Hand-over note after the visit to the teaching-kit distributor

They want a six-servo desktop robot arm with a two-finger claw, for school and hobby benches where people learn to program motion. They expect to take 2,000 a year. It is a cheap product and price decides the sale.

What it must do:
- Carry 50 g. It must hold that for as long as the user likes at a pick-up point on the bench close in front of the base, and for a few seconds in each minute at full reach.
- Reach at least 320 mm from the shoulder axis, yet clear a shelf 500 mm above the bench when upright.
- Turn at least 150° at every arm joint, and move 60° in 0.2 s unloaded.
- Pick up anything from a piece of card to a flat-sided 45 mm block, without squeezing the block out.

What it must fit:
- A bench area of 120 x 90 mm. Users may screw it down with M4 screws.
- Their existing controllers, which send 500 to 2,500 µs pulses through three-way plugs at 2.54 mm pitch.
- Their supply: 6.4 V ±2 %, 20 A, with its own switch.

It should weigh under 900 g and work from -20 to 60 °C. Pupils stall and break servos, so any servo must be replaceable with hand tools.

We are an ordinary light-engineering firm. We have turning, milling, presses, laser cutting, press brakes, printing and coating in house or nearby. Moulders, casters, platers and the usual stockists of drives, bearings and fasteners are a phone call away.

## Design

**What the shoulder has to lift**

1. *Load case.* The worst pose is the arm held level with 50 g in the jaws. I estimate upper arm, forearm, wrist and hand at 65, 131, 170 and 151 g, with centres 52, 133, 218 and 284 mm from the shoulder. The payload sits at 349 mm. Shoulder torque is (65×52 + 131×133 + 170×218 + 151×284 + 50×349) g mm × 9.81 m/s² = 1.16 N m, and tilting the wrist so that the hand's offset counts brings it to about 1.18 N m. The same sum gives about 0.61 N m at the elbow and 0.22 N m at the wrist.

2. *One servo for all six joints, driving directly.* A standard-size 15 kg cm servo stalls at 1.44 N m on 6.4 V and can hold about a third, 0.48 N m, for long. It turns 60° in 0.14 s. A 2:1 stage at the shoulder would halve the servo's load, but 60° would take 0.29 s and a 180° servo would give only 90° of travel, so it fails two targets. The shoulder and elbow run over their lasting torque when stretched out; whether they stand it stays open until the heating test.

3. *Link lengths.* The shoulder axis stands 86.5 mm above the bench, so the 500 mm shelf leaves at most 413 mm of arm. Wrist and hand take 154 mm from the pitch axis to the fingertips. An upper arm of 104 mm and a forearm of 98 mm bring the total to 356 mm. That is more than asked, because one fork bracket, 52 mm from pivot to web, serves in three places.

**A frame from few brackets**

4. *Aluminium sheet.* The nine arm brackets weigh about 150 g in 2 mm 5052-H32. In steel of the same gauge they would add about 285 g and take the arm past 900 g. A frame printed in a common low-temperature plastic could soften at 60 °C.

5. *One servo bracket, used five times.* It has a wall, a floor and two tabs for the ears. Its hole patterns repeat the horn's four M3 holes on a 14 mm circle, so it bolts to a horn, to an L bracket or crosswise to its twin. An L bracket joins the elbow servo's bracket to the forearm fork.

6. *Pitch joints supported on both sides.* On the horn alone, the 0.57 kg beyond the shoulder would bend the shaft with 5.6 N × 27 mm = 0.15 N m. The fork's second cheek therefore runs on a 693ZZ bearing. A fixed stud would force us to spring the fork over it. Instead a clinch standoff projects only 1 mm from the bracket floor, and the bearing and its screw go in from outside. The fork is 53.5 mm wide inside and passes over 52.5 mm. The horn alone locates it sideways.

7. *Yaw without a turntable bearing.* The yaw servo's shaft carries the whole tipping moment, about 1.2 N m. A turntable would spare it but adds a large bearing and its housing to a cheap product. This also loads the bracket tabs: 600 N mm on 8.5 × 2 mm gives 106 MPa at the root. At the inner screw hole only 4.3 mm of width is left. Without help from the ear that section could see about 210 MPa, over the alloy's yield of roughly 190 MPa. The clamped 3 mm ear shares the load, but this needs a test before release. If the tabs yield, the yaw servo's bracket must go to 3 mm sheet, which cuts the 210 to 93 MPa, with its tabs 1 mm higher so that the servo still clears the base screws' heads.

8. *A base that is screwed down.* No base of 120 x 90 mm can balance 1.2 N m with an arm this light. A hat of 1.5 mm stainless, 107 x 76 mm over its feet, has four slots for M4 screws. Its open sides give access to the bracket nuts.

**Holding a block without spitting it out**

9. *Parallel jaws.* Plain pivoted fingers, 77 mm from pivot to mid-jaw, would each lean 17° on a 45 mm block. They need a friction coefficient of 0.31, and smooth aluminium gives about 0.2. Each finger instead hangs on a crank and two guide links, all 31 mm long, as a parallelogram. The crank swings from 1° to 64°, and the jaws open 2 × 31 × (sin 64° − sin 4.2°) = 51 mm. The last 3° lie past the jaws' meeting and squeeze thin work.

10. *Grip and gears.* Lasting torque gives 0.48 / (2 × 0.031) = 7.7 N at each jaw. Two faces at 0.2 hold 3.1 N, against a 0.5 N payload. The cranks mesh 1:1 at module 1.5 and 27 mm centres. If only the idler's finger is blocked, a stall puts 1.44 / 0.0135 = 107 N on a tooth, or about 77 MPa at its root.

11. *Gear centres and pivots.* The claw horn's 8 mm hub runs in an 8.1 mm bore, cut in one set-up with the idler's seat, so the servo's loose ear holes do not set the mesh. The other claw pivots are brass bushes with 0.04 mm of play. The M3 screws clamp the bushes, so lock nuts can be tight while the joints stay free.

12. *Roll joint.* The claw plate's bent tab lies behind the roll horn's disc. Only 1.5 mm remains to the servo, so thin wafer-head screws hold it.

**Leads that must follow five joints**

13. Roll and claw leads make service loops inside the wrist fork. Up to the wrap, the wrist, roll and claw leads are 115, 205 and 250 mm long for worst needs of 90, 175 and 205 mm. Spiral wrap gathers the bundle behind the forearm. The yaw lead joins only on the bench, which leaves the bundle free to follow the elbow. Longer runs take plug-in extensions between the servo's plug and its fused lead.

**Making**

- Servo brackets (10,000 a year) and forks (6,000): progressive dies, then black anodising. Fork seats are reamed in line.
- Base and L bracket: laser and press brake. The base is powder coated and the L bracket anodised.
- Claw plate, cranks, links and fingers: laser-cut 3 mm 5052-H32, pivot holes reamed, gear teeth milled, clear anodised. The plate's tab is bent.
- Bushes: turned C360 brass.
- Bought: servos, disc horns, bearings, standoffs, fasteners, wrap, fused extension leads.

**Assembly and service**

1. Bolt the first bracket to the base before its servo covers the screws. Fit the yaw servo, horn and turret bracket.
2. Fit the shoulder servo. Bolt two forks web to web, slide them over, and close the joint from outside.
3. Build the forearm and close the elbow the same way.
4. Bolt the wrist brackets crosswise and fit both servos.
5. Build the claw flat on the bench, without its servo. Fix its roll horn to the roll servo with the centre screw, then push in the claw servo.
6. Close the wrist joint, lay the loops, wrap the leads and screw down the base.

The claw servo comes out with five screws and leaves the gears in mesh. The other servos come out once the parts over them are undone; for the yaw servo the shoulder servo has to come out first, as it covers the horn screws. No pressed part has to move.

**Check against the brief**

- 50 g at full reach: up to about 1.18 of 1.44 N m at the shoulder. It lifts at 20 °C. At 60 °C copper resists 16% more, which leaves under 1.24 N m, so lifting isn't shown there; that and heating over a few seconds are to be tested, with a stronger servo if either fails.
- 50 g held close in: at 144 mm from the yaw axis, claw down, I estimate 0.42 N m at the shoulder and 0.47 at the elbow, against 0.48. There is almost no margin; to be tested, also at 60 °C. If it overheats, the elbow needs a stronger servo.
- Reach: met, 356 mm for 320. Height: met, about 450 mm at most.
- Joint travel: met for 150°, with 180°, and 172° at the wrist, where the claw servo nears the forearm.
- Speed: missed where the shoulder or elbow lifts the stretched arm, otherwise to be tested. A servo with nothing on it turns 60° in 0.14 s, but the empty arm stretched out already asks about 1 N m of the shoulder and 0.49 N m of the elbow, which will be slower there: about 0.14 / (1 − 1/1.44) = 0.46 s and 0.14 / (1 − 0.49/1.44) = 0.21 s, before any time to gather speed. Stronger servos there would cost more, so before release we must ask the distributor whether 0.2 s is meant for the bare servo or for the whole arm. For the whole arm, servos of the same free speed would have to stall at no less than 1 / (1 − 0.14/0.2) = 3.3 N m at the shoulder and 0.49 / 0.3 = 1.6 N m at the elbow, and more to gather speed. Their size, mass, current and price would then have to be worked out; the model does not have them.
- Claw: opening met, 51 mm. Grip on card to be tested.
- Footprint and M4 screws: met, 107 x 76 mm for the base; the lead bundle lies on the bench outside it.
- Controller plugs and pulses: met, three-way at 2.54 mm and 500 to 2,500 µs. Supply: met for current and steady voltage, six stalled servos draw 13.8 A, and 6.53 V is under their 6.6 V limit. Without a fuse, a shorted servo can draw 20 A through its thin lead, which can burn a pupil or start a fire. At some cost to the price, the kit therefore brings six short extension leads, each with a 3 A fuse in its red core close to the controller's end; a stalled servo draws 2.3 A and leaves the fuse whole. We push them onto the servo plugs before packing. The yaw servo's extension also carries 4,700 µF between supply and ground for braking surges. It sits behind the fuse, so that a shorted capacitor blows the fuse too; charging takes 4,700 µF × 6.4 V / 20 A = 1.5 ms, too short to melt a common 3 A fuse. Once that fuse has blown, nothing takes up the surges until it is replaced, so the arm must stay off. From 6.53 to 6.6 V the capacitor takes only 2 mJ, so surges may pass the limit: before release their peak must be measured and, if too high, clamped. Anyone who plugs a servo straight into the controller still goes without a fuse, so a tag on each extension warns against it. The model does not show the extension leads.
- Mass: not shown yet; by estimate 745 g, or about 780 g if the link masses above prove right. The fused extension leads add perhaps 40 g, which makes about 820 g, 9% under the limit; the kit has to be weighed.
- Temperature: to be tested.
- Servo replacement: met.
- Price: not costed; parts, dies and labour must be, before release, as price decides the sale.

Still open: there is no brake, so the arm sinks when power is cut; we must ask the distributor whether it needs one. The yaw shaft carries all tipping; the servo's maker must confirm that it bears 1.2 N m, or a turntable goes in. Half a degree of gear play at the shoulder is 3 mm at the fingertips, which the distributor must also judge.

design.py (build123d, millimetres) builds the pieces and their assembly, and ends with product, the parts list, where each made piece names the folder of its shop programs. Its other words: bodies: what moves as one, the first standing still; joins: how the copies of a body hold; joints: a tree, each at 0 in the pose drawn; loops: pins that close a linkage; couples: gears, screws, belts and cables; cables: drawn only; order: each copy with the way it comes from, and how far; show: about six seconds of the product at work; stands: false if it is held, hung or bolted down; mounted: what a wall, door or bench holds; yearly: how many are made in a year; spec: the ratings, loads, sizes and flows of such a product; drives: what moves each axis; tools: tool points with their payload. Part 1 of 2:

FILE: design.py
"""Six-servo desktop robot arm with a geared two-finger claw."""
from math import acos, atan2, cos, degrees, hypot, pi, radians, sin, tan

from build123d import *


YAW, UPPER_ANGLE, FORE_ANGLE, WRIST_ANGLE, ROLL = -5, 160.5, 64, -32.5, 40
CRANK_ANGLE = 4.5  # from straight ahead, with the jaws all but shut; each guide link stays parallel to its crank
CRANK_SQUEEZE, CRANK_OPEN = 1, 64  # the crank is driven on past the jaws' meeting, which takes up all play; open, they are 51 mm apart

# Standard-size servo; heights count from the underside of its ears
SERVO_L, SERVO_W, SERVO_BELOW, SERVO_ABOVE, SERVO_SHOULDER, SERVO_SEAM = 40.5, 20, 27, 12.5, 9.5, -17
SHAFT_OFFSET = 10.5  # from the middle of the case; also the step between a bracket's hole patterns
EAR_L, EAR_W, EAR_T, EAR_PITCH, EAR_ROW, EAR_HOLE = 54, 18.5, 3, 48.2, 10, 4.3  # the standard servo mount
BOSS_D, BOSS_TOP, CASE_R, SEAM_W, SEAM_DEPTH = 13, 13, 1.5, 0.4, 0.3
LABEL_X, LABEL_SIZE, PIN_X, PIN_D, LABEL_RISE = 19, (13, 16), 11.5, 5, 0.25  # on the gear cover: the label's pad and the gear pin's boss
RIB_L, RIB_H, RIB_W, CASE_SCREW_IN = 6.5, 2.2, 1.2, 2.2
CROWN_LEDGE, CROWN_SLOPE, CROWN_SIDE = 2, 2, 1  # the gear cover steps in, and slopes up, at the end away from the shaft
GROMMET_L, GROMMET_W, GROMMET_H, GROMMET_Z = 4.5, 6, 4, -19.5
SPLINE_TEETH, SPLINE_D, SPLINE_ROOT, SPLINE_TOP, SPLINE_NOSE = 25, 5.9, 5.4, 17.5, 0.6  # 25T servo spline, M3 in its end
SHAFT_D, SHAFT_FOOT, SHAFT_THREAD = 6, 5, 7

# Standard 25T disc horn, with four M3 on a 14 mm circle
HORN_D, HORN_CIRCLE, HORN_T, HUB_D, HORN_WEB = 20, 14, 2, 8, 2
SOCKET_DEPTH, SOCKET_PLAY, SOCKET_LEAD, HORN_EDGE = 3.5, 0.02, 0.4, 0.3  # a push fit on the 25T spline
HORN_FACE = SPLINE_TOP + HORN_WEB

# Brackets
SHEET, M3_HOLE, M4_HOLE, EYE_D = 2, 3.2, 4.2, 7.6
BEND_R = SHEET  # the least that this alloy takes without cracking
BRACKET_L, BRACKET_DEPTH, WALL_H, WALL_W, FLOOR_W = 58, 25.5, 37, 36.8, 41.5
TAB_TOP, TAB_GAP, WING_FOOT, SEAT, LOW_ROW, CORNER_R = 32, 41, 7.5, 15, 13.5, 2.5
HIGH_ROW = LOW_ROW + SHAFT_OFFSET
STRAP_W, U_REACH, CHEEK_HOLES, WEB_HOLE = 25, 52, (19, 35), 19
L_REACH = 46  # from the elbow axis to the forearm's web

# Pitch pivots: ball bearing 693ZZ, bolted from outside to an M3 clinch standoff in the servo bracket's floor.
BEARING_BORE, BEARING_D, BEARING_W, BEARING_EDGE = 3, 8, 4, 0.15
CLINCH_D, CLINCH_L = 4.2, 3  # the standoff's shank is the inner ring's shoulder
SEAT_D, SEAT_LEAD = BEARING_D, 0.3  # reamed H7: the horn locates the fork, and the cheek may lie 1 mm either way on the outer ring
FORK_GAP = 2  # from floor to cheek, of which 1 mm is left beside the standoff as the fork goes on
U_SPAN = 2 * SHEET + FORK_GAP + TAB_TOP + HORN_FACE
U_MID = U_SPAN / 2 - SHEET - FORK_GAP  # from a servo bracket's floor to the middle of the fork round it

# Base
BASE_T, BASE_R, HAT_L, HAT_W, HAT_H, BASE_HOLE = 1.5, 1.5, 54, 41, 20, 3.4
BASE_L, BASE_W, PAD_L, PAD_W, PAD_R = 107, 76, 18, 26.5, 5
HEEL_W, HEEL_END, HEEL_R = 57, 46.5, 8
SLOT_L, SLOT_W, SLOT_X, SLOT_Y = 10.5, 4.5, 25.5, 44

# Claw; x counts from the line of the gear centres, heights from the plate's underside
PLATE, PLATE_BACK, PLATE_RISE, NECK_W = 3, 28, 16, 20
PLATE_BEND = PLATE  # inside radius at the wrist tab
TAB_TURN = 45  # of the wrist tab's holes, which keeps them off its bend
PLATE_SIDE, PLATE_FLAT, PLATE_NOSE, NOSE_W, PLATE_R, ARM_R = 19.5, 5, 24, 15, 3, 1.5
ARM_W, ARM_END, WINDOW_W, WINDOW_START, WINDOW_END = 17.5, 52.5, 9, 23.5, 43.5
HUB_HOLE = HUB_D + 0.2  # round the roll horn's hub
PILOT_D = HUB_D + 0.1  # bored: the claw horn's hub runs in it, which sets the gears' centre distance and places the servo
RELIEF_D, RELIEF_DEPTH = BOSS_D + 1, 0.5  # clears the claw servo's boss
SPARE_X, SPARE_Y, SIGHT_X, SIGHT_FRONT, SIGHT_BACK = 18, 5, 12, 6, 4  # the front hole lies just ahead of the gears' mesh
MODULE, TEETH, SECTOR_TEETH, FIRST_TOOTH, PRESSURE_ANGLE, BACKLASH, ROOT_DEPTH = 1.5, 18, 8, 40, 20, 0.25, 0.85
GEAR_Y, IDLER_TOOTH = MODULE * TEETH / 2, FIRST_TOOTH + 180 / TEETH
FLANK_FOOT = GEAR_Y - MODULE + 0.4  # radius at which the flank runs into the round root
DISC_R, CRANK_L, CRANK_W, CRANK_EYE = 13, 31, 9, 8
CRANK_HOLE = 3.1  # drilled close, as two screws place the drive crank on its horn
LINK_X, LINK_Y, LINK_EYE, LINK_W = 19, 5, 8.2, 3.2
KNUCKLE_D, SHANK_IN, SHANK_OUT, TIP_X, TIP_Y = 8.5, 3, 2.5, 26, -3
WAIST, WAIST_R, NOSE_R, RAMP_R = (6, 3), 15, 7, 2
JAW_FROM, JAW_TO, JAW_RAMP, JAW_GAP, SERRATIONS, SERRATION_DEPTH = 21.5, 32.5, 4, 0.3, 5, 0.5
JAW_TOE = 0.1  # each jaw leans in by half a degree, and lies flat once the grip has taken up the pivots' play
JAW_Y = -(LINK_Y + CRANK_L * sin(radians(CRANK_ANGLE)) - JAW_GAP / 2)
STANDOFF_FLATS, STANDOFF_L = 5.5, 10  # standard M3 hexagon standoff
WASHER_D, WASHER_T = 7, 0.5  # captive under the M3 heads on the claw servo's 4.3 mm ear holes
CRANK_Z = HORN_FACE - EAR_T - STANDOFF_L

# Claw pivots: each screw clamps stepped brass bushes, pressed into plate or finger, and cranks and links turn on their journals
PIVOT_D, PIVOT_PLAY, PIVOT_PRESS, END_PLAY = 4.5, 0.04, 0.03, 0.2  # all pivot holes are reamed H7
BUSH_BORE, COLLAR_D, BUSH_EDGE, JOURNAL_EDGE = 3.1, 7, 0.3, 0.1
JOURNAL_L, COLLAR_T, SPIGOT_L = PLATE + END_PLAY, CRANK_Z - 2 * PLATE, 1.4
PLATE_BUSH, FINGER_BUSH, LOWER_BUSH = (COLLAR_T + PLATE, SPIGOT_L), (COLLAR_T, SPIGOT_L + PLATE), (COLLAR_T, SPIGOT_L)  # lengths of collar and spigot

# Flat three-core leads, their spiral wrap, and their 2.54 mm three-way plugs
CORE_D, LEAD_TWIST, WRAP_EDGE = 1.3, 14, 0.6
PLUG_L, PLUG_W, PLUG_H, PLUG_PITCH, PLUG_STEP = 14, 7.8, 2.6, 2.54, 8.6
PLUG_BAND, PLUG_BAND_RISE = 4, 0.3  # the raised band where the lead goes in


def polar(r, angle):
    return r * cos(radians(angle)), r * sin(radians(angle))


def ring(x=0, y=0, turn=0):
    """The four holes of a horn pattern."""
    return [(x + dx, y + dy) for dx, dy in (polar(HORN_CIRCLE / 2, turn + 90 * k) for k in range(4))]


WALL_EYES = [(0, LOW_ROW), (SHAFT_OFFSET, HIGH_ROW), (-SHAFT_OFFSET, HIGH_ROW)]
WALL_HOLES = [hole for eye in WALL_EYES for hole in ring(*eye)]
WING_HOLES = [(side * EAR_PITCH / 2, z) for side in (1, -1) for z in (LOW_ROW, LOW_ROW + EAR_ROW)]
FLOOR_EYES = [(SHAFT_OFFSET, SEAT), (-SHAFT_OFFSET, SEAT)]
FLOOR_HOLES = [hole for eye in FLOOR_EYES for hole in ring(*eye)]
TAB_HOLES = [(side * EAR_PITCH / 2, SEAT + row * EAR_ROW / 2) for side in (1, -1) for row in (1, -1)]
EAR_HOLES = [(SHAFT_OFFSET + x, y - SEAT) for x, y in TAB_HOLES]
BASE_HOLES = [(x * HORN_CIRCLE / 2, y * SHAFT_OFFSET) for x in (1, -1) for y in (1, -1)]
STANDOFF_HOLES = [(y, -GEAR_Y - x) for x, y in EAR_HOLES]
LINK_PIVOTS = [(LINK_X, -LINK_Y), (LINK_X, LINK_Y)]
PLATE_PIVOTS = [(0, GEAR_Y), *LINK_PIVOTS]
SPARE_HOLES = [(-SPARE_X, SPARE_Y), (-SPARE_X, -SPARE_Y)]
HEEL = Vector(0, GEAR_Y) + Vector(polar(CRANK_L, CRANK_ANGLE))
KNUCKLE = Vector(LINK_X, LINK_Y) + Vector(polar(CRANK_L, CRANK_ANGLE))
FINGER_PIVOTS = [(-LINK_X, GEAR_Y - LINK_Y), (0, 0)]  # as on the plate: a true parallelogram
ARM_PIVOTS = [(0, 0), (CRANK_L, 0)]
CRANK_HOLES = ring()[::2]
L_LONG, L_SHORT = L_REACH - 2 * SHAFT_OFFSET, SEAT + SHEET


def round_corners(sketch, corners, radius):
    """Fillets the corners of the sketch being drawn that lie at the given points."""
    fillet([v for v in sketch.vertices() if any(hypot(v.X - x, v.Y - y) < 0.01 for x, y in corners)], radius)


def both_sides(points):
    return [*points, *[(-x, y) for x, y in reversed(points)]]


def bent_section(path, thickness, radius):
    """The section of a sheet with square bends; path runs along its middle."""
    with BuildSketch() as section:
        with BuildLine():
            FilletPolyline(*path, radius=radius + thickness / 2)
        trace(line_width=thickness)
    return section.sketch


def base_foot():
    """One end of the base: a heel with two pads, slotted for M4 bench screws."""
    heel_start = HAT_L / 2 + BASE_R + 0.5
    with BuildSketch() as foot:
        Polygon(*both_sides([(HEEL_W / 2, heel_start), (HEEL_W / 2, HEEL_END)]), align=None)
        round_corners(foot, both_sides([(HEEL_W / 2, heel_start)]), HEEL_R)
        with Locations(*both_sides([((BASE_W - PAD_W) / 2, (BASE_L - PAD_L) / 2)])):
            RectangleRounded(PAD_W, PAD_L, PAD_R)
        with Locations(*both_sides([(SLOT_X, SLOT_Y)])):
            SlotOverall(SLOT_L, SLOT_W, mode=Mode.SUBTRACT)
    return foot.sketch


def base_plan(stretch=0):
    """The base seen from above; stretch moves the feet apart, as they lie in the blank."""
    with BuildSketch() as plan:
        with Locations((0, stretch)):
            add(base_foot())
        mirror(about=Plane.XZ)
        Rectangle(HAT_W, 2 * (HEEL_END + stretch))
        with Locations(*BASE_HOLES):
            Circle(BASE_HOLE / 2, mode=Mode.SUBTRACT)
    return plan.sketch


def make_base():
    wall, low, high = (HAT_L - BASE_T) / 2, BASE_T / 2, HAT_H - BASE_T / 2
    with BuildPart() as base:
        with BuildSketch(Plane.YZ):
            add(bent_section(both_sides([(BASE_L / 2 + 1, low), (wall, low), (wall, high)]), BASE_T, BASE_R))
        extrude(amount=BASE_W, both=True)
        extrude(base_plan(), amount=HAT_H, mode=Mode.INTERSECT)
    return base.part


def bracket_wall(foot, top):
    """The servo bracket's wall with its wings, which end at top; its foot ends at foot."""
    relief = TAB_TOP - SHEET - BEND_R - SHEET / 2
    with BuildSketch() as wall:
        Polygon(*both_sides([(FLOOR_W / 2, foot), (FLOOR_W / 2, WING_FOOT), (BRACKET_L / 2, WING_FOOT), (BRACKET_L / 2, top), (TAB_GAP / 2, top),
                             (TAB_GAP / 2, relief), (WALL_W / 2, relief), (WALL_W / 2, WALL_H)]), align=None)
        round_corners(wall, both_sides([(BRACKET_L / 2, WING_FOOT), (WALL_W / 2, WALL_H)]), CORNER_R)
        round_corners(wall, both_sides([(FLOOR_W / 2, WING_FOOT), (TAB_GAP / 2, relief), (WALL_W / 2, relief)]), SHEET / 2)
        for holes, d in ((WALL_EYES, EYE_D), (WALL_HOLES, M3_HOLE), (WING_HOLES, M4_HOLE)):
            with Locations(*holes):
                Circle(d / 2, mode=Mode.SUBTRACT)
    return wall.sketch


def bracket_floor(root):
    """The flange under the servo, from root outward; either middle hole takes the pivot's clinch standoff."""
    with BuildSketch() as floor:
        Polygon(*both_sides([(FLOOR_W / 2, root), (FLOOR_W / 2, BRACKET_DEPTH)]), align=None)
        round_corners(floor, both_sides([(FLOOR_W / 2, BRACKET_DEPTH)]), CORNER_R)
        with Locations(*FLOOR_HOLES):
            Circle(M3_HOLE / 2, mode=Mode.SUBTRACT)
        with Locations(*FLOOR_EYES):  # 1 mm wider than their neighbours
            Circle(CLINCH_D / 2, mode=Mode.SUBTRACT)
    return floor.sketch


def bracket_tabs(root):
    """The two tabs that take the ears of a standard servo, from root outward."""
    with BuildSketch() as tabs:
        Polygon((TAB_GAP / 2, root), (BRACKET_L / 2, root), (BRACKET_L / 2, BRACKET_DEPTH), (TAB_GAP / 2, BRACKET_DEPTH), align=None)
        round_corners(tabs, [(BRACKET_L / 2, BRACKET_DEPTH), (TAB_GAP / 2, BRACKET_DEPTH)], CORNER_R)
        mirror(about=Plane.YZ)
        with Locations(*TAB_HOLES):
            Circle(M4_HOLE / 2, mode=Mode.SUBTRACT)
    return tabs.sketch


def make_servo_bracket():
    """The wall's back lies on y = 0 and the floor's underside on z = 0."""
    bend, mid = SHEET + BEND_R, SHEET / 2
    with BuildPart() as bracket:
        with BuildSketch(Plane.XZ):
            add(bracket_wall(bend, TAB_TOP - bend))
        extrude(amount=-SHEET)
        with BuildSketch(Plane.YZ):
            add(bent_section([(bend + 1, mid), (mid, mid), (mid, bend + 0.5)], SHEET, BEND_R))
        extrude(amount=FLOOR_W / 2, both=True)
        extrude(bracket_floor(bend), amount=SHEET, dir=(0, 0, 1))
        with BuildSketch(Plane.YZ.offset(TAB_GAP / 2), Plane.YZ.offset(-BRACKET_L / 2)):
            add(bent_section([(bend + 1, TAB_TOP - mid), (mid, TAB_TOP - mid), (mid, TAB_TOP - bend - 0.01)], SHEET, BEND_R))
        extrude(amount=(BRACKET_L - TAB_GAP) / 2, dir=(1, 0, 0))
        with BuildSketch(Plane.XY.offset(TAB_TOP)):
            add(bracket_tabs(bend))
        extrude(amount=SHEET, dir=(0, 0, -1))
    return bracket.part


def strap_end(length, width, eye, holes=(), turn=0):
    """A round-ended strap along +x with a horn pattern at the origin, and further holes on its middle line."""
    with BuildSketch() as strap:
        Circle(width / 2)
        Rectangle(length, width, align=(Align.MIN, Align.CENTER))
        Circle(eye / 2, mode=Mode.SUBTRACT)
        with Locations(*ring(turn=turn), *[(x, 0) for x in holes]):
            Circle(M3_HOLE / 2, mode=Mode.SUBTRACT)
    return strap.sketch


def make_u_bracket():
    """The pivot is the y axis, and the web lies toward +x. Either cheek's eye seats the 693 bearing."""
    cheek, web = (U_SPAN - SHEET) / 2, U_REACH - SHEET / 2
    with BuildPart() as bracket:
        extrude(bent_section([(-STRAP_W, cheek), (web, cheek), (web, -cheek), (-STRAP_W, -cheek)], SHEET, BEND_R), amount=STRAP_W, both=True)
        with BuildSketch(Plane.XZ):
            add(strap_end(U_REACH + 1, STRAP_W, SEAT_D, CHEEK_HOLES))
        extrude(amount=U_SPAN, both=True, mode=Mode.INTERSECT)
        with BuildSketch(Plane.YZ.offset(U_REACH)):
            Circle(EYE_D / 2)
            with Locations(*ring(), (WEB_HOLE, 0), (-WEB_HOLE, 0)):
                Circle(M3_HOLE / 2)
        extrude(amount=-SHEET, mode=Mode.SUBTRACT)
        seats = [e for e in bracket.edges().filter_by(GeomType.CIRCLE) if abs(e.radius - SEAT_D / 2) < 0.01]
        chamfer([e for e in seats if abs(e.arc_center.Y) > cheek], SEAT_LEAD)
    return bracket.part


def make_l_bracket():
    """The outer corner is the y axis; the long leg runs along -x and the short one along +z."""
    mid = SHEET / 2
    with BuildPart() as bracket:
        with BuildSketch(Plane.XZ):
            add(bent_section([(-L_LONG - STRAP_W, mid), (-mid, mid), (-mid, L_SHORT + STRAP_W)], SHEET, BEND_R))
        extrude(amount=STRAP_W, both=True)
        with BuildSketch(Plane((-L_LONG, 0, 0))):
            add(strap_end(L_LONG + 1, STRAP_W, EYE_D))
        extrude(amount=2 * STRAP_W, both=True, mode=Mode.INTERSECT)
        with BuildSketch(Plane((0, 0, L_SHORT), x_dir=(0, 0, -1), z_dir=(1, 0, 0))):
            add(strap_end(L_SHORT + 1, STRAP_W, EYE_D))
        extrude(amount=3 * STRAP_W, both=True, mode=Mode.INTERSECT)
    return bracket.part


def spline_points(play=0.0):
    """The 25 vee teeth of the servo spline."""
    return [polar((d + play) / 2, 360 * (k + half) / SPLINE_TEETH) for k in range(SPLINE_TEETH) for d, half in ((SPLINE_D, 0), (SPLINE_ROOT, 0.5))]


def make_horn():
    """The face lies on z = 0 and the hub points down. The spline's end bears on the socket's floor."""
    length, edge = HORN_WEB + SOCKET_DEPTH, HORN_EDGE
    with BuildPart() as horn:
        with BuildSketch(Plane.XZ):
            Polygon((M3_HOLE / 2, 0), (M3_HOLE / 2, -HORN_WEB), (SPLINE_ROOT / 2, -HORN_WEB),
                    (SPLINE_ROOT / 2, SOCKET_LEAD - length), (SPLINE_ROOT / 2 + SOCKET_LEAD, -length), (HUB_D / 2 - edge, -length),
                    (HUB_D / 2, edge - length), (HUB_D / 2, -HORN_T), (HORN_D / 2 - edge, -HORN_T), (HORN_D / 2, edge - HORN_T),
                    (HORN_D / 2, -edge), (HORN_D / 2 - edge, 0), align=None)
        revolve(axis=Axis.Z)
        with BuildSketch(Plane.XY.offset(-length)):
            Polygon(*spline_points(SOCKET_PLAY), align=None)
        extrude(amount=SOCKET_DEPTH, mode=Mode.SUBTRACT)
        with Locations(*ring()):
            Hole(3 / 2)
    return horn.part


def plate_plan(back):
    """The claw plate from x = back forward, with the windowed arm that carries the servo."""
    neck = -PLATE_BACK + PLATE + PLATE_BEND
    taper = (PLATE_SIDE - NECK_W / 2) / (-neck - PLATE_FLAT)
    root = PLATE_SIDE - taper * (ARM_W / 2 - PLATE_FLAT)
    far = [(PLATE_NOSE, NOSE_W / 2), (PLATE_FLAT, PLATE_SIDE), (-PLATE_FLAT, PLATE_SIDE)]
    near = [(-ARM_W / 2, -ARM_END), (ARM_W / 2, -ARM_END)]
    with BuildSketch() as plan:
        Polygon(*far, (neck, NECK_W / 2), (back, NECK_W / 2), (back, -NECK_W / 2), (neck, -NECK_W / 2), (-ARM_W / 2, -root), *near,
                (ARM_W / 2, -root), (PLATE_NOSE, -NOSE_W / 2), align=None)
        round_corners(plan, [*far, (PLATE_NOSE, -NOSE_W / 2)], PLATE_R)
        round_corners(plan, [*near, (-ARM_W / 2, -root), (ARM_W / 2, -root)], ARM_R)
        with Locations((0, -(WINDOW_START + WINDOW_END) / 2)):
            RectangleRounded(WINDOW_W, WINDOW_END - WINDOW_START, 1, mode=Mode.SUBTRACT)
        for spot, d in (((SIGHT_X, 0), SIGHT_FRONT), ((-SIGHT_X, 0), SIGHT_BACK)):
            with Locations(spot):
                Circle(d / 2, mode=Mode.SUBTRACT)
        with Locations(*STANDOFF_HOLES):
            Circle(M3_HOLE / 2, mode=Mode.SUBTRACT)
    return plan.sketch


def make_claw_plate():
    """Its tail is bent down as the wrist tab, and is clamped behind the roll horn's disc."""
    mid, axis, neck = PLATE / 2, PLATE - PLATE_RISE, -PLATE_BACK + PLATE + PLATE_BEND
    with BuildPart() as plate:
        with BuildSketch(Plane.XZ):
            add(bent_section([(neck + 0.01, mid), (mid - PLATE_BACK, mid), (mid - PLATE_BACK, axis - NECK_W)], PLATE, PLATE_BEND))
        extrude(amount=NECK_W, both=True)
        with BuildSketch(Plane((0, 0, axis), x_dir=(0, 0, 1), z_dir=(1, 0, 0))):
            add(strap_end(PLATE_RISE + 1, NECK_W, HUB_HOLE, turn=TAB_TURN))
        extrude(amount=2 * PLATE_BACK, both=True, mode=Mode.INTERSECT)
        extrude(plate_plan(neck - 0.01), amount=PLATE, dir=(0, 0, 1))
        with Locations(*[(x, y, PLATE) for x, y in SPARE_HOLES]):
            Hole(M3_HOLE / 2, PLATE)
        with Locations(*[(x, y, PLATE) for x, y in PLATE_PIVOTS]):
            Hole(PIVOT_D / 2, PLATE)
        with Locations(Pos(0, -GEAR_Y) * Rot(180, 0, 0)):
            CounterBoreHole(PILOT_D / 2, RELIEF_D / 2, RELIEF_DEPTH, PLATE)
    return plate.part


def flank(angle, side, stock=0):
    """Root, middle and tip of one flank of the involute tooth at that angle."""
    pressure, points = radians(PRESSURE_ANGLE), []
    base = GEAR_Y * cos(pressure)
    for radius in (FLANK_FOOT, (FLANK_FOOT + GEAR_Y + MODULE) / 2, GEAR_Y + MODULE):
        rolled = acos(min(base / radius, 1))
        half = (pi * MODULE - BACKLASH + 4 * stock) / (4 * GEAR_Y) + tan(pressure) - pressure - tan(rolled) + rolled
        points.append(polar(radius, angle + side * degrees(half)))
    return points


def tooth_gap(angle, stock=0):
    """The gap at that angle, from tip to tip: its start, then the middle and end of a flank, the round root, and the other flank."""
    down, up = flank(angle + 180 / TEETH, -1, stock)[::-1], flank(angle - 180 / TEETH, 1, stock)
    return down[0], down[1:], (polar(FLANK_FOOT - ROOT_DEPTH + stock, angle), up[0]), up[1:]


def crank_outline(first, stock=0):
    """A disc with an arm along +x; its teeth begin at the angle first. The blank has stock in the gaps."""
    pitch, tip = 360 / TEETH, GEAR_Y + MODULE
    last = first + (SECTOR_TEETH - 1) * pitch
    with BuildSketch() as sector:
        with BuildLine():
            here = ThreePointArc(*flank(last, 1)) @ 1
            for k in range(1, SECTOR_TEETH):
                start, *arcs = tooth_gap(last - (k - 0.5) * pitch, stock)
                here = Line(here, start) @ 1
                for middle, end in arcs:
                    here = ThreePointArc(here, middle, end) @ 1
            Line(here, flank(first, -1)[2])
            ThreePointArc(*flank(first, -1))
            Polyline(flank(first, -1)[0], (0, 0), flank(last, 1)[0])
        make_face()
    with BuildSketch() as outline:
        Circle(DISC_R)
        Polygon((0, 0), *[polar(2 * tip, first + k * pitch) for k in range(SECTOR_TEETH)], align=None, mode=Mode.SUBTRACT)
        add(sector.sketch)
        with Locations((CRANK_L / 2, 0)):
            SlotCenterToCenter(CRANK_L, CRANK_W)
        inside = [v for v in outline.vertices() if abs(hypot(v.X, v.Y) - DISC_R) < 0.01
                  and not first < degrees(atan2(v.Y, v.X)) % 360 < last and abs(v.Y) > 0.01]
        fillet(inside, 1)
    return outline.sketch


def toothed_crank(first, eye):
    with BuildPart() as crank:
        extrude(crank_outline(first), amount=PLATE, dir=(0, 0, 1))
        Hole(eye / 2)
        with Locations((CRANK_L, 0)):
            Hole(PIVOT_D / 2)
        with Locations(*CRANK_HOLES):
            Hole(CRANK_HOLE / 2)
    return crank.part


def make_drive_crank():
    return toothed_crank(FIRST_TOOTH, CRANK_EYE)


def make_idler_crank():
    """Fitted upside down, with its teeth half a pitch on."""
    return toothed_crank(IDLER_TOOTH, PIVOT_D)


def link_outline():
    with BuildSketch() as outline:
        with Locations(*ARM_PIVOTS):
            Circle(LINK_EYE / 2)
        Rectangle(CRANK_L, LINK_W, align=(Align.MIN, Align.CENTER))
        fillet([v for v in outline.vertices() if abs(abs(v.Y) - LINK_W / 2) < 0.01], 2)
    return outline.sketch


def make_guide_link():
    with BuildPart() as link:
        extrude(link_outline(), amount=PLATE)
        with Locations(*ARM_PIVOTS):
            Hole(PIVOT_D / 2)
    return link.part


def finger_outline():
    """The guide link's pivot is the origin; the jaw faces -y."""
    heel, r = FINGER_PIVOTS[0], KNUCKLE_D / 2
    lean = degrees(atan2(heel[1], heel[0]))
    step = (JAW_TO - JAW_FROM) / (SERRATIONS + 0.5)
    teeth = [(k + along, deep) for k in range(SERRATIONS + 1) for along, deep in ((0, 0), (0.4, 0), (0.7, SERRATION_DEPTH))][:-2]
    jaw = [(JAW_FROM + k * step, JAW_Y + deep + JAW_TOE * (1 - k / (SERRATIONS + 0.5))) for k, deep in teeth]
    back, front = polar(r, lean - 98), polar(r, lean + 90)
    with BuildSketch() as outline:
        Polygon((heel[0] + front[0], heel[1] + front[1]), front, (0, -SHANK_IN), (JAW_FROM - JAW_RAMP, -SHANK_IN), *jaw,
                (JAW_TO, JAW_Y), (JAW_TO, SHANK_OUT - 1), WAIST, (heel[0] + back[0], heel[1] + back[1]), align=None)
        round_corners(outline, [(JAW_TO, SHANK_OUT - 1)], NOSE_R)
        round_corners(outline, [WAIST], WAIST_R)
        round_corners(outline, [(JAW_FROM - JAW_RAMP, -SHANK_IN)], RAMP_R)
        with Locations(heel, (0, 0)):
            Circle(r)
    return outline.sketch


def make_finger_plate():
    with BuildPart() as finger:
        extrude(finger_outline(), amount=PLATE, dir=(0, 0, 1))
        with Locations(*FINGER_PIVOTS):
            Hole(PIVOT_D / 2)
        with Locations((TIP_X, TIP_Y)):
            Hole(M3_HOLE / 2)
    return finger.part


def bush(collar, spigot):
    """The journal stands on z = 0; collar and spigot lie below it."""
    journal, seat, foot = (PIVOT_D - PIVOT_PLAY) / 2, (PIVOT_D + PIVOT_PRESS) / 2, -collar - spigot
    with BuildPart() as part:
        with BuildSketch(Plane.XZ):
            Polygon((0, JOURNAL_L), (0, foot), (seat - BUSH_EDGE, foot), (seat, foot + BUSH_EDGE), (seat, -collar), (COLLAR_D / 2, -collar),
                    (COLLAR_D / 2, 0), (journal, 0), (journal, JOURNAL_L - JOURNAL_EDGE), (journal - JOURNAL_EDGE, JOURNAL_L), align=None)
        revolve(axis=Axis.Z)
        Hole(BUSH_BORE / 2)
    return part.part


def make_plate_bush():
    """Its tall collar lifts the idler or an upper link to the drive crank's level."""
    return bush(*PLATE_BUSH)


def make_finger_bush():
    """Its long spigot dowels a finger's two plates together."""
    return bush(*FINGER_BUSH)


def make_lower_bush():
    """Under plate or finger, for a lower link."""
    return bush(*LOWER_BUSH)


def sleeve(outer, bore, length):
    with BuildPart() as part:
        Cylinder(outer / 2, length, align=(Align.CENTER, Align.CENTER, Align.MIN))
        Hole(bore / 2)
    return part.part


def make_servo_case():
    """The shaft is the z axis, the case lies toward +x, and the lead leaves at the end nearest the shaft."""
    near, far = SHAFT_OFFSET - SERVO_L / 2, SHAFT_OFFSET + SERVO_L / 2
    with BuildPart() as case:
        with BuildSketch(Plane.XY.offset(-SERVO_BELOW)):
            with Locations((SHAFT_OFFSET, 0)):
                RectangleRounded(SERVO_L, SERVO_W, CASE_R)
        extrude(amount=SERVO_BELOW + SERVO_SHOULDER)
        chamfer(case.edges().group_by(Axis.Z)[0], 0.6)
        # Crown of the gear cover, label pad, and the boss over the output bearing
        with BuildSketch(Plane.XY.offset(SERVO_SHOULDER)):
            with Locations((SHAFT_OFFSET - CROWN_LEDGE / 2, 0)):
                RectangleRounded(SERVO_L - 2 * SEAM_DEPTH - CROWN_LEDGE, SERVO_W - 2 * SEAM_DEPTH, CASE_R)
        with BuildSketch(Plane.XY.offset(SERVO_ABOVE)):
            with Locations((SHAFT_OFFSET - (CROWN_LEDGE + CROWN_SLOPE - CROWN_SIDE) / 2, 0)):
                RectangleRounded(SERVO_L - CROWN_LEDGE - CROWN_SLOPE - CROWN_SIDE, SERVO_W - 2 * CROWN_SIDE, CASE_R)
        loft()
        with BuildSketch(Plane.XY.offset(SERVO_ABOVE)):
            with Locations((LABEL_X, 0)):
                RectangleRounded(*LABEL_SIZE, 1)
            with Locations((PIN_X, 0)):
                Circle(PIN_D / 2)
        extrude(amount=LABEL_RISE)
        with BuildSketch(Plane.XY.offset(SERVO_ABOVE)):
            Circle(BOSS_D / 2)
        extrude(amount=BOSS_TOP - SERVO_ABOVE)
        # Ears with open holes, and their ribs
        with BuildSketch():
            with Locations((SHAFT_OFFSET, 0)):
                RectangleRounded(EAR_L, EAR_W, CASE_R)
            with Locations(*EAR_HOLES):
                Circle(EAR_HOLE / 2, mode=Mode.SUBTRACT)
            with Locations(*[(x + (2 if x > 0 else -2), y) for x, y in EAR_HOLES]):
                Rectangle(4, 2, mode=Mode.SUBTRACT)
        extrude(amount=EAR_T)
        with BuildSketch(Plane.XZ):
            Polygon((near - RIB_L, EAR_T), (far + RIB_L, EAR_T), (far, EAR_T + RIB_H), (near, EAR_T + RIB_H), align=None)
        extrude(amount=RIB_W / 2, both=True)
        # Gasket seams of the three case parts
        with BuildSketch(Plane.XY.offset(SERVO_SEAM), Plane.XY.offset(-SEAM_W)):
            with Locations((SHAFT_OFFSET, 0)):
                Rectangle(SERVO_L + 1, SERVO_W + 1)
                RectangleRounded(SERVO_L - 2 * SEAM_DEPTH, SERVO_W - 2 * SEAM_DEPTH, CASE_R - SEAM_DEPTH, mode=Mode.SUBTRACT)
        extrude(amount=SEAM_W, mode=Mode.SUBTRACT)
        # Heads of the four case screws, sunk in the corners
        with Locations((SHAFT_OFFSET, 0, -SERVO_BELOW)):
            with GridLocations(SERVO_L - 2 * CASE_SCREW_IN, SERVO_W - 2 * CASE_SCREW_IN, 2, 2):
                Box(4.6, 4.6, 2.6, mode=Mode.SUBTRACT)
                with Locations((0, 0, 0.8)):
                    Cylinder(1.7, 1.2)
                Box(2, 0.5, 1.6, mode=Mode.SUBTRACT)
                Box(0.5, 2, 1.6, mode=Mode.SUBTRACT)
        # Grommet
        with BuildSketch(Plane.YZ.offset(near + 0.5)):
            with Locations((0, GROMMET_Z)):
                RectangleRounded(GROMMET_W, GROMMET_H, 1)
        extrude(amount=-GROMMET_L - 0.5, taper=4)
        with BuildSketch(Plane.XY.offset(SHAFT_FOOT)):
            Circle(SHAFT_D / 2 + 0.03)
        extrude(amount=BOSS_TOP, mode=Mode.SUBTRACT)
    return case.part


def make_servo_output():
    foot = SPLINE_TOP - SOCKET_DEPTH - 0.3
    with BuildPart() as output:
        with BuildSketch(Plane.XY.offset(SHAFT_FOOT + 0.05)):
            Circle(SHAFT_D / 2)
        extrude(amount=foot - SHAFT_FOOT - 0.05)
        with BuildSketch(Plane.XY.offset(foot)):
            Polygon(*spline_points(), align=None)
        extrude(amount=SPLINE_TOP - SPLINE_NOSE - foot)
        with Locations((0, 0, SPLINE_TOP)):
            Cylinder(SPLINE_ROOT / 2 - 0.1, SPLINE_NOSE, align=(Align.CENTER, Align.CENTER, Align.MAX))
            Hole(3 / 2, SHAFT_THREAD)
    return output.part


def make_bearing_inner_ring():
    return sleeve(5, BEARING_BORE, BEARING_W)


def make_bearing_outer_ring():
    """With a shield sunk in each face."""
    with BuildPart() as outer:
        Cylinder(BEARING_D / 2, BEARING_W, align=(Align.CENTER, Align.CENTER, Align.MIN))
        chamfer(outer.edges().filter_by(GeomType.CIRCLE), BEARING_EDGE)
        with Locations((0, 0, 0), (0, 0, BEARING_W)):
            Cylinder(3.4, 0.6, mode=Mode.SUBTRACT)
        Hole(2.55)
    return outer.part


def make_plug():
    """It lies on z = 0 with its sockets toward +x; the two bevels are its key."""
    with BuildPart() as plug:
        Box(PLUG_L, PLUG_W, PLUG_H, align=(Align.MIN, Align.CENTER, Align.MIN))
        chamfer(plug.edges().filter_by(Axis.X).group_by(Axis.Z)[-1], 0.6)
        Box(PLUG_BAND, PLUG_W + PLUG_BAND_RISE, PLUG_H + PLUG_BAND_RISE, align=(Align.MIN, Align.CENTER, Align.MIN))
        with BuildSketch(Plane.YZ.offset(PLUG_L)):
            with Locations((0, PLUG_H / 2)):
                with GridLocations(PLUG_PITCH, 0, 3, 1):
                    Rectangle(1, 1)
        extrude(amount=-6, mode=Mode.SUBTRACT)
    return plug.part


def screw(kind, d, length, washer=0):
    """ISO 7045 pan, ISO 4762 cap, ISO 7380 button and thin wafer heads; washer is the thickness of a captive one."""
    across, high, rim, key = {("pan", 3): (5.6, 2.4, 1.1, 0), ("button", 4): (7.6, 2.2, 0.35, 2.5), ("cap", 4): (7, 4, 3.6, 3),
                              ("button", 3): (5.7, 1.65, 0.3, 2), ("wafer", 3): (6, 0.8, 0.5, 1.5)}[kind, d]
    crown = across / 2 - (high - rim) * (0.9 if kind != "button" else 1.1)
    with BuildPart() as part:
        with BuildSketch(Plane.XZ):
            with BuildLine():
                Polyline((crown, high), (0, high), (0, -length), (0.39 * d, -length), (d / 2, 0.12 * d - length), (d / 2, 0), (across / 2, 0), (across / 2, rim))
                RadiusArc((across / 2, rim), (crown, high), -1.6 * (high - rim))
            make_face()
        revolve(axis=Axis.Z)
        with BuildSketch(Plane.XY.offset(high)):
            if key:
                RegularPolygon(key / 2, 6, major_radius=False)
            else:
                Rectangle(d, d / 4)
                Rectangle(d / 4, d)
        extrude(amount=-max(0.55 * high, 0.6 * key), mode=Mode.SUBTRACT)
        if washer:
            Cylinder(WASHER_D / 2, washer, align=(Align.CENTER, Align.CENTER, Align.MAX))
    return part.part


def hexagon(flats, high):
    """A nut's or bolt head's chamfered body; its flats face x."""
    with BuildPart() as part:
        with BuildSketch(Plane.XZ):
            Polygon((0, 0), (flats / 2, 0), (0.6 * flats, 0.07 * flats), (0.6 * flats, high - 0.07 * flats), (flats / 2, high), (0, high), align=None)
        revolve(axis=Axis.Z)
        with BuildSketch():
            RegularPolygon(flats / 2, 6, major_radius=False, rotation=30)
        extrude(amount=high, mode=Mode.INTERSECT)
    return part.part


def nut(d, flats, high, collar=0):
    with BuildPart() as part:
        add(hexagon(flats, high))
        if collar:
            with Locations((0, 0, high)):
                Cone(2.6, 2.2, collar, align=(Align.CENTER, Align.CENTER, Align.MIN))
        Hole(d / 2)
    return part.part


def bolt(d, flats, high, length):
    """ISO 4017."""
    with BuildPart() as part:
        Cylinder(d / 2, length, align=(Align.CENTER, Align.CENTER, Align.MAX))
        chamfer(part.edges().group_by(Axis.Z)[0], 0.12 * d)
        add(hexagon(flats, high))
    return part.part


def frame(origin, x, z):
    return Plane(origin, x_dir=x, z_dir=z).location


FLIP = Rot(180, 0, 0)
X, Y, Z = Vector(1, 0, 0), Vector(0, 1, 0), Vector(0, 0, 1)

# The links; x runs along each, and y along its pitch axis toward the horn
TURRET = Pos(0, -SHAFT_OFFSET, HAT_H + TAB_TOP + HORN_FACE) * Rot(0, 0, YAW)
UPPER = TURRET * Pos(SHAFT_OFFSET, U_MID - LOW_ROW, SEAT) * Rot(0, -UPPER_ANGLE, 0)
ELBOW = UPPER * Pos(2 * U_REACH, 0, 0)
FORE = ELBOW * Rot(0, UPPER_ANGLE - FORE_ANGLE, 0)
FORK = FORE * Pos(L_REACH + U_REACH, HIGH_ROW - U_MID, 0)
WRIST = FORK * Rot(0, FORE_ANGLE - WRIST_ANGLE, 0)
HAND = WRIST * Pos(SHAFT_OFFSET - LOW_ROW + TAB_TOP, HIGH_ROW - U_MID, 2 * SEAT) * Rot(ROLL, 0, 0)
CLAW = HAND * Pos(HORN_FACE - HORN_T - PLATE + PLATE_BACK, 0, PLATE_RISE - PLATE)

# Yaw, shoulder, elbow, wrist and roll, then the claw
BRACKETS = [frame((-SEAT, 0, HAT_H), -Y, Z),
            TURRET * frame((0, -LOW_ROW, 0), -X, Y),
            FORE * frame((SHAFT_OFFSET, -U_MID, -SEAT), -X, Y),
            WRIST * frame((SHAFT_OFFSET, -U_MID, SEAT), X, Y),
            WRIST * frame((SHAFT_OFFSET - LOW_ROW, LOW_ROW - U_MID, SEAT), Y, X)]
SERVOS = [*[at * frame((end * SHAFT_OFFSET, SEAT, TAB_TOP), -end * X, Z) for at, end in zip(BRACKETS, (1, -1, 1, -1, 1))],
          CLAW * frame((0, -GEAR_Y, -STANDOFF_L - EAR_T), -Y, Z)]
FORKS = [UPPER, ELBOW * Rot(0, 180, 0), FORK * Rot(0, 180, 0)]
DRIVE_CRANK = CLAW * Pos(0, -GEAR_Y, CRANK_Z) * Rot(0, 0, -CRANK_ANGLE)
IDLER_CRANK = CLAW * Pos(0, GEAR_Y, CRANK_Z) * Rot(0, 0, CRANK_ANGLE)
HORNS = [TURRET, *[at * frame((0, U_SPAN / 2 - SHEET, 0), X, Y) for at in FORKS], HAND * frame((HORN_FACE, 0, 0), Z, X) * Rot(0, 0, TAB_TURN), DRIVE_CRANK]
OUTPUTS = [at * Pos(0, 0, -HORN_FACE) for at in HORNS]
BEARINGS = [at * frame((0, SHEET - CLINCH_L - U_MID, 0), X, -Y) for at in FORKS]
L_BRACKET = FORE * Pos(L_REACH, HIGH_ROW - U_MID, -L_SHORT)

# The near side of the claw first, then the far side
LINKS = [CLAW * Pos(LINK_X, side * LINK_Y, z) * Rot(0, 0, side * CRANK_ANGLE) for side in (-1, 1) for z in (CRANK_Z, -COLLAR_T - PLATE)]
KNUCKLES, HEELS, TIPS = ([(spot.X, side * spot.Y) for side in (-1, 1)] for spot in (KNUCKLE, HEEL, KNUCKLE + Vector(TIP_X, TIP_Y)))
FINGERS = [*[CLAW * Pos(*KNUCKLES[0], z) * FLIP for z in (PLATE, 2 * PLATE)], *[CLAW * Pos(*KNUCKLES[1], z) for z in (0, PLATE)]]


def spots(at, holes, z, down=False):
    """Places for fasteners at height z in the frame at; down turns them over."""
    return [at * Pos(x, y, z) * (FLIP if down else Location()) for x, y in holes]

# Bolted joints between two brackets; z = 0 is where they meet, and the heads lie above it
SEAMS = [UPPER * frame((U_REACH, 0, 0), Y, -X), L_BRACKET * Pos(-L_LONG, 0, SHEET), L_BRACKET * frame((0, 0, L_SHORT), Y, -X)]
WRIST_SEAM = BRACKETS[3] * frame((0, 0, LOW_ROW), X, Y)
CRANK_PINS, LINK_PINS = [PLATE_PIVOTS[0], *HEELS], [*LINK_PIVOTS, *KNUCKLES]

# The bundle ends on the bench, where its plugs lie in a row
PLUGS = [Pos(-16, -155, 0) * Rot(0, 0, 5) * Pos(0, (k - 2.5) * PLUG_STEP, 0) for k in range(6)]

if __name__ == "__main__":
    servo_bracket, u_bracket, servo_case, servo_output = make_servo_bracket(), make_u_bracket(), make_servo_case(), make_servo_output()
    horn, guide_link, finger_plate = make_horn(), make_guide_link(), make_finger_plate()
    plate_bush, finger_bush, lower_bush = make_plate_bush(), make_finger_bush(), make_lower_bush()
    inner_ring, outer_ring, plug = make_bearing_inner_ring(), make_bearing_outer_ring(), make_plug()
    pan = {length: screw("pan", 3, length) for length in (6, 8, 10, 16, 20)}
    cap_m4, button_m4, wafer, with_washer = screw("cap", 4, 10), screw("button", 4, 10), screw("wafer", 3, 5), screw("button", 3, 8, WASHER_T)
    nut_m3, nut_m4, thin_nut, lock_nut = nut(3, 5.5, 2.4), nut(4, 7, 3.2), nut(3, 5.5, 1.5), nut(3, 5.5, 2.4, 1.6)
    standoff, clinch, axle = nut(3, STANDOFF_FLATS, STANDOFF_L), sleeve(CLINCH_D, 3, CLINCH_L), bolt(3, 5.5, 2, 8)
    assembly = Compound(children=[
        Location() * make_base(),  # Base-1
        *[at * servo_bracket for at in BRACKETS],  # Servo bracket
        *[at * u_bracket for at in FORKS],  # U bracket
        L_BRACKET * make_l_bracket(),  # L bracket-1
        *[at * servo_case for at in SERVOS],  # Servo case
        *[at * servo_output for at in OUTPUTS],  # Servo output
        *[at * horn for at in HORNS[:5]],  # Horn
        HORNS[5] * horn,  # Claw horn-1
        *[at * inner_ring for at in BEARINGS],  # Bearing inner ring
        *[at * outer_ring for at in BEARINGS],  # Bearing outer ring
        *[at * Pos(0, 0, -CLINCH_L) * clinch for at in BEARINGS],  # Axle standoff
        CLAW * make_claw_plate(),  # Claw plate-1
        DRIVE_CRANK * make_drive_crank(),  # Drive crank-1
        IDLER_CRANK * Pos(0, 0, PLATE) * FLIP * make_idler_crank(),  # Idler crank-1
        *[at * guide_link for at in LINKS],  # Guide link
        *[at * finger_plate for at in FINGERS],  # Finger plate
        *[at * Rot(0, 0, 90) * standoff for at in spots(CLAW, STANDOFF_HOLES, -STANDOFF_L)],  # Standoff
        *[at * plate_bush for at in spots(CLAW, PLATE_PIVOTS, CRANK_Z)],  # Plate bush
        *[at * finger_bush for at in spots(CLAW, [*HEELS, *KNUCKLES], CRANK_Z)],  # Finger bush
        *[at * lower_bush for at in spots(CLAW, LINK_PINS, -COLLAR_T, True)],  # Lower bush
        *[at * pan[8] for at in spots(Location(), BASE_HOLES, HAT_H + SHEET)],  # Base screw
        *[at * nut_m3 for at in spots(Location(), BASE_HOLES, HAT_H - BASE_T, True)],  # Base nut
        *[at * pan[8] for seam in SEAMS for at in spots(seam, ring(), SHEET)],  # Bracket screw
        *[at * nut_m3 for seam in SEAMS for at in spots(seam, ring(), -SHEET, True)],  # Bracket nut
        *[at * pan[6] for at in spots(WRIST_SEAM, ring(), SHEET)],  # Wrist screw
        *[at * thin_nut for at in spots(WRIST_SEAM, ring(), -SHEET, True)],  # Wrist nut
        *[at * cap_m4 for at in spots(SERVOS[0], EAR_HOLES, EAR_T)],  # Ear screw
        *[at * cap_m4 for servo in SERVOS[1:4] for at in spots(servo, EAR_HOLES, -SHEET, True)],  # Ear screw
        *[at * button_m4 for at in spots(SERVOS[4], EAR_HOLES, EAR_T)],  # Roll ear screw
        *[at * nut_m4 for at in spots(SERVOS[0], EAR_HOLES, -SHEET, True)],  # Ear nut
        *[at * nut_m4 for servo in SERVOS[1:4] for at in spots(servo, EAR_HOLES, EAR_T)],  # Ear nut
        *[at * nut_m4 for at in spots(SERVOS[4], EAR_HOLES, -SHEET, True)],  # Ear nut
        *[at * Pos(0, 0, HORN_FACE) * pan[6] for at in OUTPUTS],  # Centre screw, thread lock
        *[at * pan[6] for face in HORNS[:4] for at in spots(face, ring(), SHEET)],  # Horn screw
        *[at * pan[6] for at in spots(DRIVE_CRANK, CRANK_HOLES, PLATE)],  # Horn screw
        *[at * wafer for at in spots(HORNS[4], ring(), -HORN_T - PLATE, True)],  # Roll horn screw
        *[at * Pos(0, 0, BEARING_W) * axle for at in BEARINGS],  # Axle screw, thread lock
        *[at * pan[8] for at in spots(CLAW, STANDOFF_HOLES, PLATE)],  # Standoff screw
        *[at * with_washer for at in spots(SERVOS[5], EAR_HOLES, -WASHER_T, True)],  # Claw ear screw
        *[at * pan[16] for at in spots(CLAW, CRANK_PINS, CRANK_Z + JOURNAL_L)],  # Crank screw
        *[at * pan[20] for at in spots(CLAW, LINK_PINS, CRANK_Z + JOURNAL_L)],  # Link screw
        *[at * lock_nut for at in spots(CLAW, CRANK_PINS, 0, True)],  # Lock nut
        *[at * lock_nut for at in spots(CLAW, LINK_PINS, -COLLAR_T - JOURNAL_L, True)],  # Lock nut
        *[at * pan[10] for at in spots(CLAW, TIPS, 2 * PLATE)],  # Tip screw
        *[at * nut_m3 for at in spots(CLAW, TIPS, 0, True)],  # Tip nut
        *[at * plug for at in PLUGS],  # Plug
    ])


def some(name, *numbers):
    return [f"{name}-{n}" for n in numbers]


def four(name, k):
    """The k-th set of four copies."""
    return some(name, *range(4 * k - 3, 4 * k + 1))


def point(at, x=0, y=0, z=0):
    return [round(c, 9) for c in (at * Pos(x, y, z)).position]


def way(at, x, y, z):
    return [round(c, 12) for c in (at * Pos(x, y, z)).position - at.position]


def hinge(name, on, moves, at, axis, span=None):
    return {"name": name, "type": "hinge", "on": on, "moves": moves, "at": point(at), "axis": way(at, *axis), **({"range": span} if span else {})}


def made(folder, material, finish):
    return {"folder": folder, "material": material, "finish": finish}


def tapped(holes, top, bottom):
    return [{"male": False, "d": 3, "pitch": 0.5, "from": [x, y, top], "to": [x, y, bottom]} for x, y in holes]


def bought(name):
    return {"bought": name, "finish": "zinc steel"}


def bought_screw(name, grams, top, tip):
    return {**bought(name), "material": "bolt steel 23MnB4", "grams": grams, "threads": [{"male": True, "d": 3, "pitch": 0.5, "from": [0, 0, top], "to": [0, 0, tip]}]}


# The middle line of the wrapped bundle: down the forearm's back, round the elbow, and on to the bench.
# It hangs free of the links, and its bow on the bench is the slack for the arm's whole range
SPINE = Spline((-88, 3, 169), (-100, 3, 140), (-105, 3, 114), (-93, 1, 86), (-63, -10, 62), (-45, -25, 36), (-55, -44, 18), (-78, -66, 9),
               (-97, -100, 8), (-84, -141, 8), (-42, -157, 8))
RIDES_ON = ["forearm"] * 6 + ["upper arm"] * 3 + ["base"] * 23
TURNS = len(RIDES_ON) - 1
# Each servo's lead: its body, its way to the bundle, the turn at which it is inside the wrap, and its lane there.
# The roll and claw leads each make a service loop inside the wrist fork, close to its axis, which pays out as wrist and roll turn
# The yaw lead runs down behind the wrap and joins it only on the bench, so that the bundle is free to follow the elbow
LEADS = [("base", [("base", (-7, -34, 33)), ("base", (-27, -31, 35)), ("base", (-43, -21, 23)), ("base", (-59, -35, 11)), ("base", (-76, -52, 5))], 21, (0, 5.3)),
         ("turret", [("turret", (32, -22, 93)), ("turret", (15, -24, 101)), ("turret", (-7, -16, 103)), ("turret", (-28, -14, 93)), ("turret", (-37, 10, 71)),
                     ("base", (-48, 12, 60))], 13, (-1, 3.9)),
         ("forearm", [("forearm", (-95, -2, 98))], 7, (2.9, 0)),
         ("wrist", [("wrist", (-61, -4, 219)), ("wrist", (-62, 9, 218)), ("forearm", (-92, 38, 193)), ("forearm", (-90, 20, 178))], 0, (0.8, 2.2)),
         ("wrist", [("wrist", (-16, 29, 220)), ("wrist", (-20, 27, 202)), ("wrist", (-30, 24, 188)), ("wrist", (-44, 14, 177)), ("wrist", (-62, 1, 187)),
                    ("wrist", (-59, 19, 206)), ("forearm", (-55, 29, 186)), ("forearm", (-79, 19, 172))], 0, (-1, 0)),
         ("hand", [("hand", (25, 15, 189)), ("hand", (19, 16, 192)), ("wrist", (-14, -6, 176)), ("wrist", (-40, 11, 173)), ("wrist", (-58, 1, 176)),
                   ("wrist", (-61, -8, 190)), ("wrist", (-58, 5, 199)), ("wrist", (-56, 18, 203)), ("forearm", (-48, 27, 173)), ("forearm", (-75, 17, 176))], 0, (0.8, -2.2))]
WRAP_LENGTHS = [(0, 5, 9), (5, 11, 11.5), (11, TURNS, 14)]  # first turn, last turn and diameter; it swells as leads join
CORES = {"#6b3a26 plastic": -1, "#d1202a plastic": 0, "#f08a1c plastic": 1}  # ground, supply and signal


def square_to(vector, heading):
    return (vector - heading * vector.dot(heading)).normalized()


def station(body, spot, heading):
    return [body, [round(c, 2) for c in spot], [round(c, 3) for c in heading]]


def along_wrap(turn, twist):
    """Point and heading of the bundle at that turn, and a direction across it that twists so many degrees a turn."""
    heading = SPINE % (turn / TURNS)
    return SPINE @ (turn / TURNS), heading, square_to(Y, heading).rotate(Axis((0, 0, 0), heading), twist * turn)


def lead(k):
    """The three cores of one servo's lead, from its grommet to its plug."""
    body, free, enters, (side, deep) = LEADS[k]
    servo, plug = SERVOS[k], PLUGS[k]
    inside = [along_wrap(turn, LEAD_TWIST) for turn in range(enters, TURNS + 1)]
    bodies = [body, *[b for b, _ in free], *RIDES_ON[enters:], "base"]
    points = [Vector(point(servo, SHAFT_OFFSET - SERVO_L / 2 - GROMMET_L, 0, GROMMET_Z)), *[Vector(p) for _, p in free],
              *[p + flat * side + w.cross(flat) * deep for p, w, flat in inside], Vector(point(plug, 0, 0, PLUG_H / 2))]
    legs = [(b - a).normalized() for a, b in zip(points, points[1:])]
    ways = [Vector(way(servo, -1, 0, 0)), *[(a + b).normalized() for a, b in zip(legs, legs[1:])], Vector(way(plug, 1, 0, 0))]
    across = [Vector(way(servo, 0, 1, 0))]
    for heading, lie in zip(ways[1:-1], [*[None] * len(free), *[flat for _, _, flat in inside]]):
        carried = square_to(across[-1], heading)
        across.append(carried if lie is None else lie if lie.dot(carried) > 0 else -lie)
    across.append(Vector(way(plug, 0, 1, 0)))  # the plug's key fixes the order of the cores, and the lead twists to suit
    return [{"d": CORE_D, "finish": colour, "through": [station(b, p + a * place * CORE_D, w) for b, p, a, w in zip(bodies, points, across, ways)]}
            for colour, place in CORES.items()]


def wrap(first, last, d):
    sleeve_way = [station(RIDES_ON[turn], *along_wrap(turn, 0)[:2]) for turn in range(first, last + 1)]
    edge_way = []
    for quarter in range(4 * first, 4 * last + 1):
        spot, heading, out = along_wrap(quarter / 4, 360)
        edge_way.append(station(RIDES_ON[(quarter + 1) // 4], spot + out * d / 2, (heading * SPINE.length / TURNS + heading.cross(out) * pi * d).normalized()))
    return [{"d": d, "finish": "clear", "through": sleeve_way}, {"d": WRAP_EDGE, "finish": "white plastic", "through": edge_way}]


def put(copies, at, direction, travel, *then):
    """A step of assembly; direction and the further moves, outward from its place, are given in the frame at."""
    copies = [copies] if isinstance(copies, str) else copies
    if then:
        return {"put": copies, "path": [way(at, *[c * travel for c in direction]), *[way(at, *move) for move in then]]}
    return {"put": copies, "from": way(at, *direction), "travel": travel}


UP, DOWN, AHEAD, BACK, OPEN_SIDE = (0, 0, 1), (0, 0, -1), (1, 0, 0), (-1, 0, 0), (0, 1, 0)
CENTRE_SCREW, AXLE_SCREW = "Centre screw, thread lock", "Axle screw, thread lock"


def servo_unit(k):
    return [f"Servo case-{k}", f"Servo output-{k}"]


def from_below(screws, k, length):
    """Servo k's ear screws ride on a hexagon blade, which steps aside to take their heads past the grommet and the bracket's floor."""
    return [put(pair, SERVOS[k - 1], DOWN, length, (aside, 0, 0), (0, 0, -30)) for pair, aside in ((screws[:2], 1), (screws[2:], -GROMMET_L))]


def fit_servo(k):
    """The servo slides into its bracket from the open side, and is bolted by its ears. Its case, close to their flats, keeps the nuts from turning."""
    at, screws, nuts = BRACKETS[k - 1], four("Ear screw", k) if k < 5 else four("Roll ear screw", 1), four("Ear nut", k)
    steps = [put(servo_unit(k), at, OPEN_SIDE, 30)]
    if k in (1, 5):
        return [*steps, put(screws, at, UP, 25), put(nuts[::2], at, DOWN, 6, (0, 30, 0)), put(nuts[1::2], at, DOWN, 6, (0, 30, 0))]
    return [*steps, *from_below(screws, k, 10.5), put(nuts, at, UP, 25)]


def bolt_seam(k):
    return [put(four("Bracket screw", k), SEAMS[k - 1], UP, 65), put(four("Bracket nut", k), SEAMS[k - 1], DOWN, 65)]


def pivot_bracket(k):
    """The bracket of pitch joint k, with its standoff pressed in from inside the floor."""
    return {"group": f"pivot bracket {k}", "steps": [{"put": [f"Servo bracket-{k + 1}"]}, put(f"Axle standoff-{k}", BRACKETS[k], UP, 45)]}


def fit_horn(k):
    return put(f"Horn-{k}", HORNS[k - 1], UP, 15)


def close_joint(k):
    """Pitch joint k, once its fork lies over the servo: the bearing centres one cheek, and the other is screwed to the horn, all from outside."""
    return [put([f"Bearing outer ring-{k}", f"Bearing inner ring-{k}"], BEARINGS[k - 1], UP, 15), put(f"{AXLE_SCREW}-{k}", BEARINGS[k - 1], UP, 15),
            put(f"{CENTRE_SCREW}-{k + 1}", HORNS[k], UP, 15), put(four("Horn screw", k + 1), HORNS[k], UP, 15)]


def fit_finger(name, k):
    """Finger k is pressed together with its bushes, and hung on its crank; its two links then go on, each held by the next screws or nuts."""
    return [{"group": name, "steps": [{"put": [f"Finger plate-{2 * k - 1}"]}, put(f"Finger plate-{2 * k}", CLAW, UP, 10), put(some("Finger bush", k, k + 2), CLAW, UP, 15),
                                      put(f"Lower bush-{k + 2}", CLAW, DOWN, 15), put(f"Tip screw-{k}", CLAW, UP, 15), put(f"Tip nut-{k}", CLAW, DOWN, 10)]},
            put(f"@{name}", CLAW, DOWN, 30), put(f"Crank screw-{k + 1}", CLAW, UP, 25), put(f"Lock nut-{k + 1}", CLAW, DOWN, 15),
            put(f"Guide link-{2 * k - 1}", CLAW, UP, 15), put(some("Link screw", k, k + 2), CLAW, UP, 30),
            put(f"Guide link-{2 * k}", CLAW, DOWN, 20), put(some("Lock nut", k + 3, k + 5), CLAW, DOWN, 15)]


# The claw is built level on the bench, whole but for its servo
CLAW_ORDER = [
    {"put": ["Claw plate-1"]}, put("Horn-5", HORNS[4], UP, 60), put(four("Roll horn screw", 1), HORNS[4], DOWN, 15),
    put(some("Plate bush", 1, 2, 3), CLAW, UP, 15), put(some("Lower bush", 1, 2), CLAW, DOWN, 15),
    put(four("Standoff", 1), CLAW, DOWN, 20), put(four("Standoff screw", 1), CLAW, UP, 15),
    {"group": "drive crank", "steps": [{"put": ["Claw horn-1"]}, put("Drive crank-1", CLAW, UP, 15), put(some("Horn screw", 17, 18), CLAW, UP, 15)]},
    put("@drive crank", CLAW, UP, 20), put("Idler crank-1", CLAW, UP, 15), put("Crank screw-1", CLAW, UP, 25), put("Lock nut-1", CLAW, DOWN, 15),
    *fit_finger("near finger", 1), *fit_finger("far finger", 2),
]
WRIST_ORDER = [
    pivot_bracket(3), {"put": ["@pivot bracket 3"]}, put("Servo bracket-5", WRIST_SEAM, DOWN, 20),
    put(four("Wrist screw", 1), WRIST_SEAM, UP, 35), put(four("Wrist nut", 1), WRIST_SEAM, DOWN, 35), *fit_servo(5), *fit_servo(4), fit_horn(4),
    {"group": "claw", "steps": CLAW_ORDER}, put("@claw", HORNS[4], UP, 20), put(f"{CENTRE_SCREW}-5", HORNS[4], UP, 110),
    # The claw servo covers the roll horn's centre screw. It goes into its horn last and comes out first, and the gears stay in mesh
    put(servo_unit(6), CLAW, DOWN, 25), put(f"{CENTRE_SCREW}-6", CLAW, UP, 15), *from_below(four("Claw ear screw", 1), 6, 8.5),
]
ORDER = [
    {"group": "foot", "steps": [{"put": ["Base-1"]}, put("Servo bracket-1", BRACKETS[0], UP, 20), put(four("Base screw", 1), BRACKETS[0], UP, 45),
                                put(four("Base nut", 1), BRACKETS[0], DOWN, 25)]},
    {"put": ["@foot"]},
    *fit_servo(1), fit_horn(1), put(f"{CENTRE_SCREW}-1", HORNS[0], UP, 15),
    pivot_bracket(1), put("@pivot bracket 1", HORNS[0], UP, 15), put(four("Horn screw", 1), HORNS[0], UP, 35), *fit_servo(2), fit_horn(2),
    {"group": "upper arm", "steps": [{"put": ["U bracket-1"]}, put("U bracket-2", UPPER, AHEAD, 20), *bolt_seam(1)]},
    put("@upper arm", UPPER, (0, 1, 0), 0.5, (70, 0, 0)), *close_joint(1),
    {"group": "forearm", "steps": [{"put": ["L bracket-1"]}, put("U bracket-3", FORE, AHEAD, 20), *bolt_seam(3),
                                   pivot_bracket(2), put("@pivot bracket 2", FORE, BACK, 70), *bolt_seam(2), *fit_servo(3), fit_horn(3)]},
    put("@forearm", FORE, (0, -1, 0), 0.5, (50, 0, 0)), *close_joint(2),
    {"group": "wrist", "steps": WRIST_ORDER},
    put("@wrist", FORK, (0, -1, 0), 0.5, (60, 0, 0)), *close_joint(3),
    put(some("Plug", *range(1, 7)), Location(), UP, 10),
]

SERVO = "KS-3518 waterproof digital servo, 15 kg cm, 4.8 to 6.6 V, 2.3 A, 275:1 gearbox, ball bearing, potentiometer, 25T spline"
BEARING = "ball bearing 693ZZ 3 x 8 x 4"
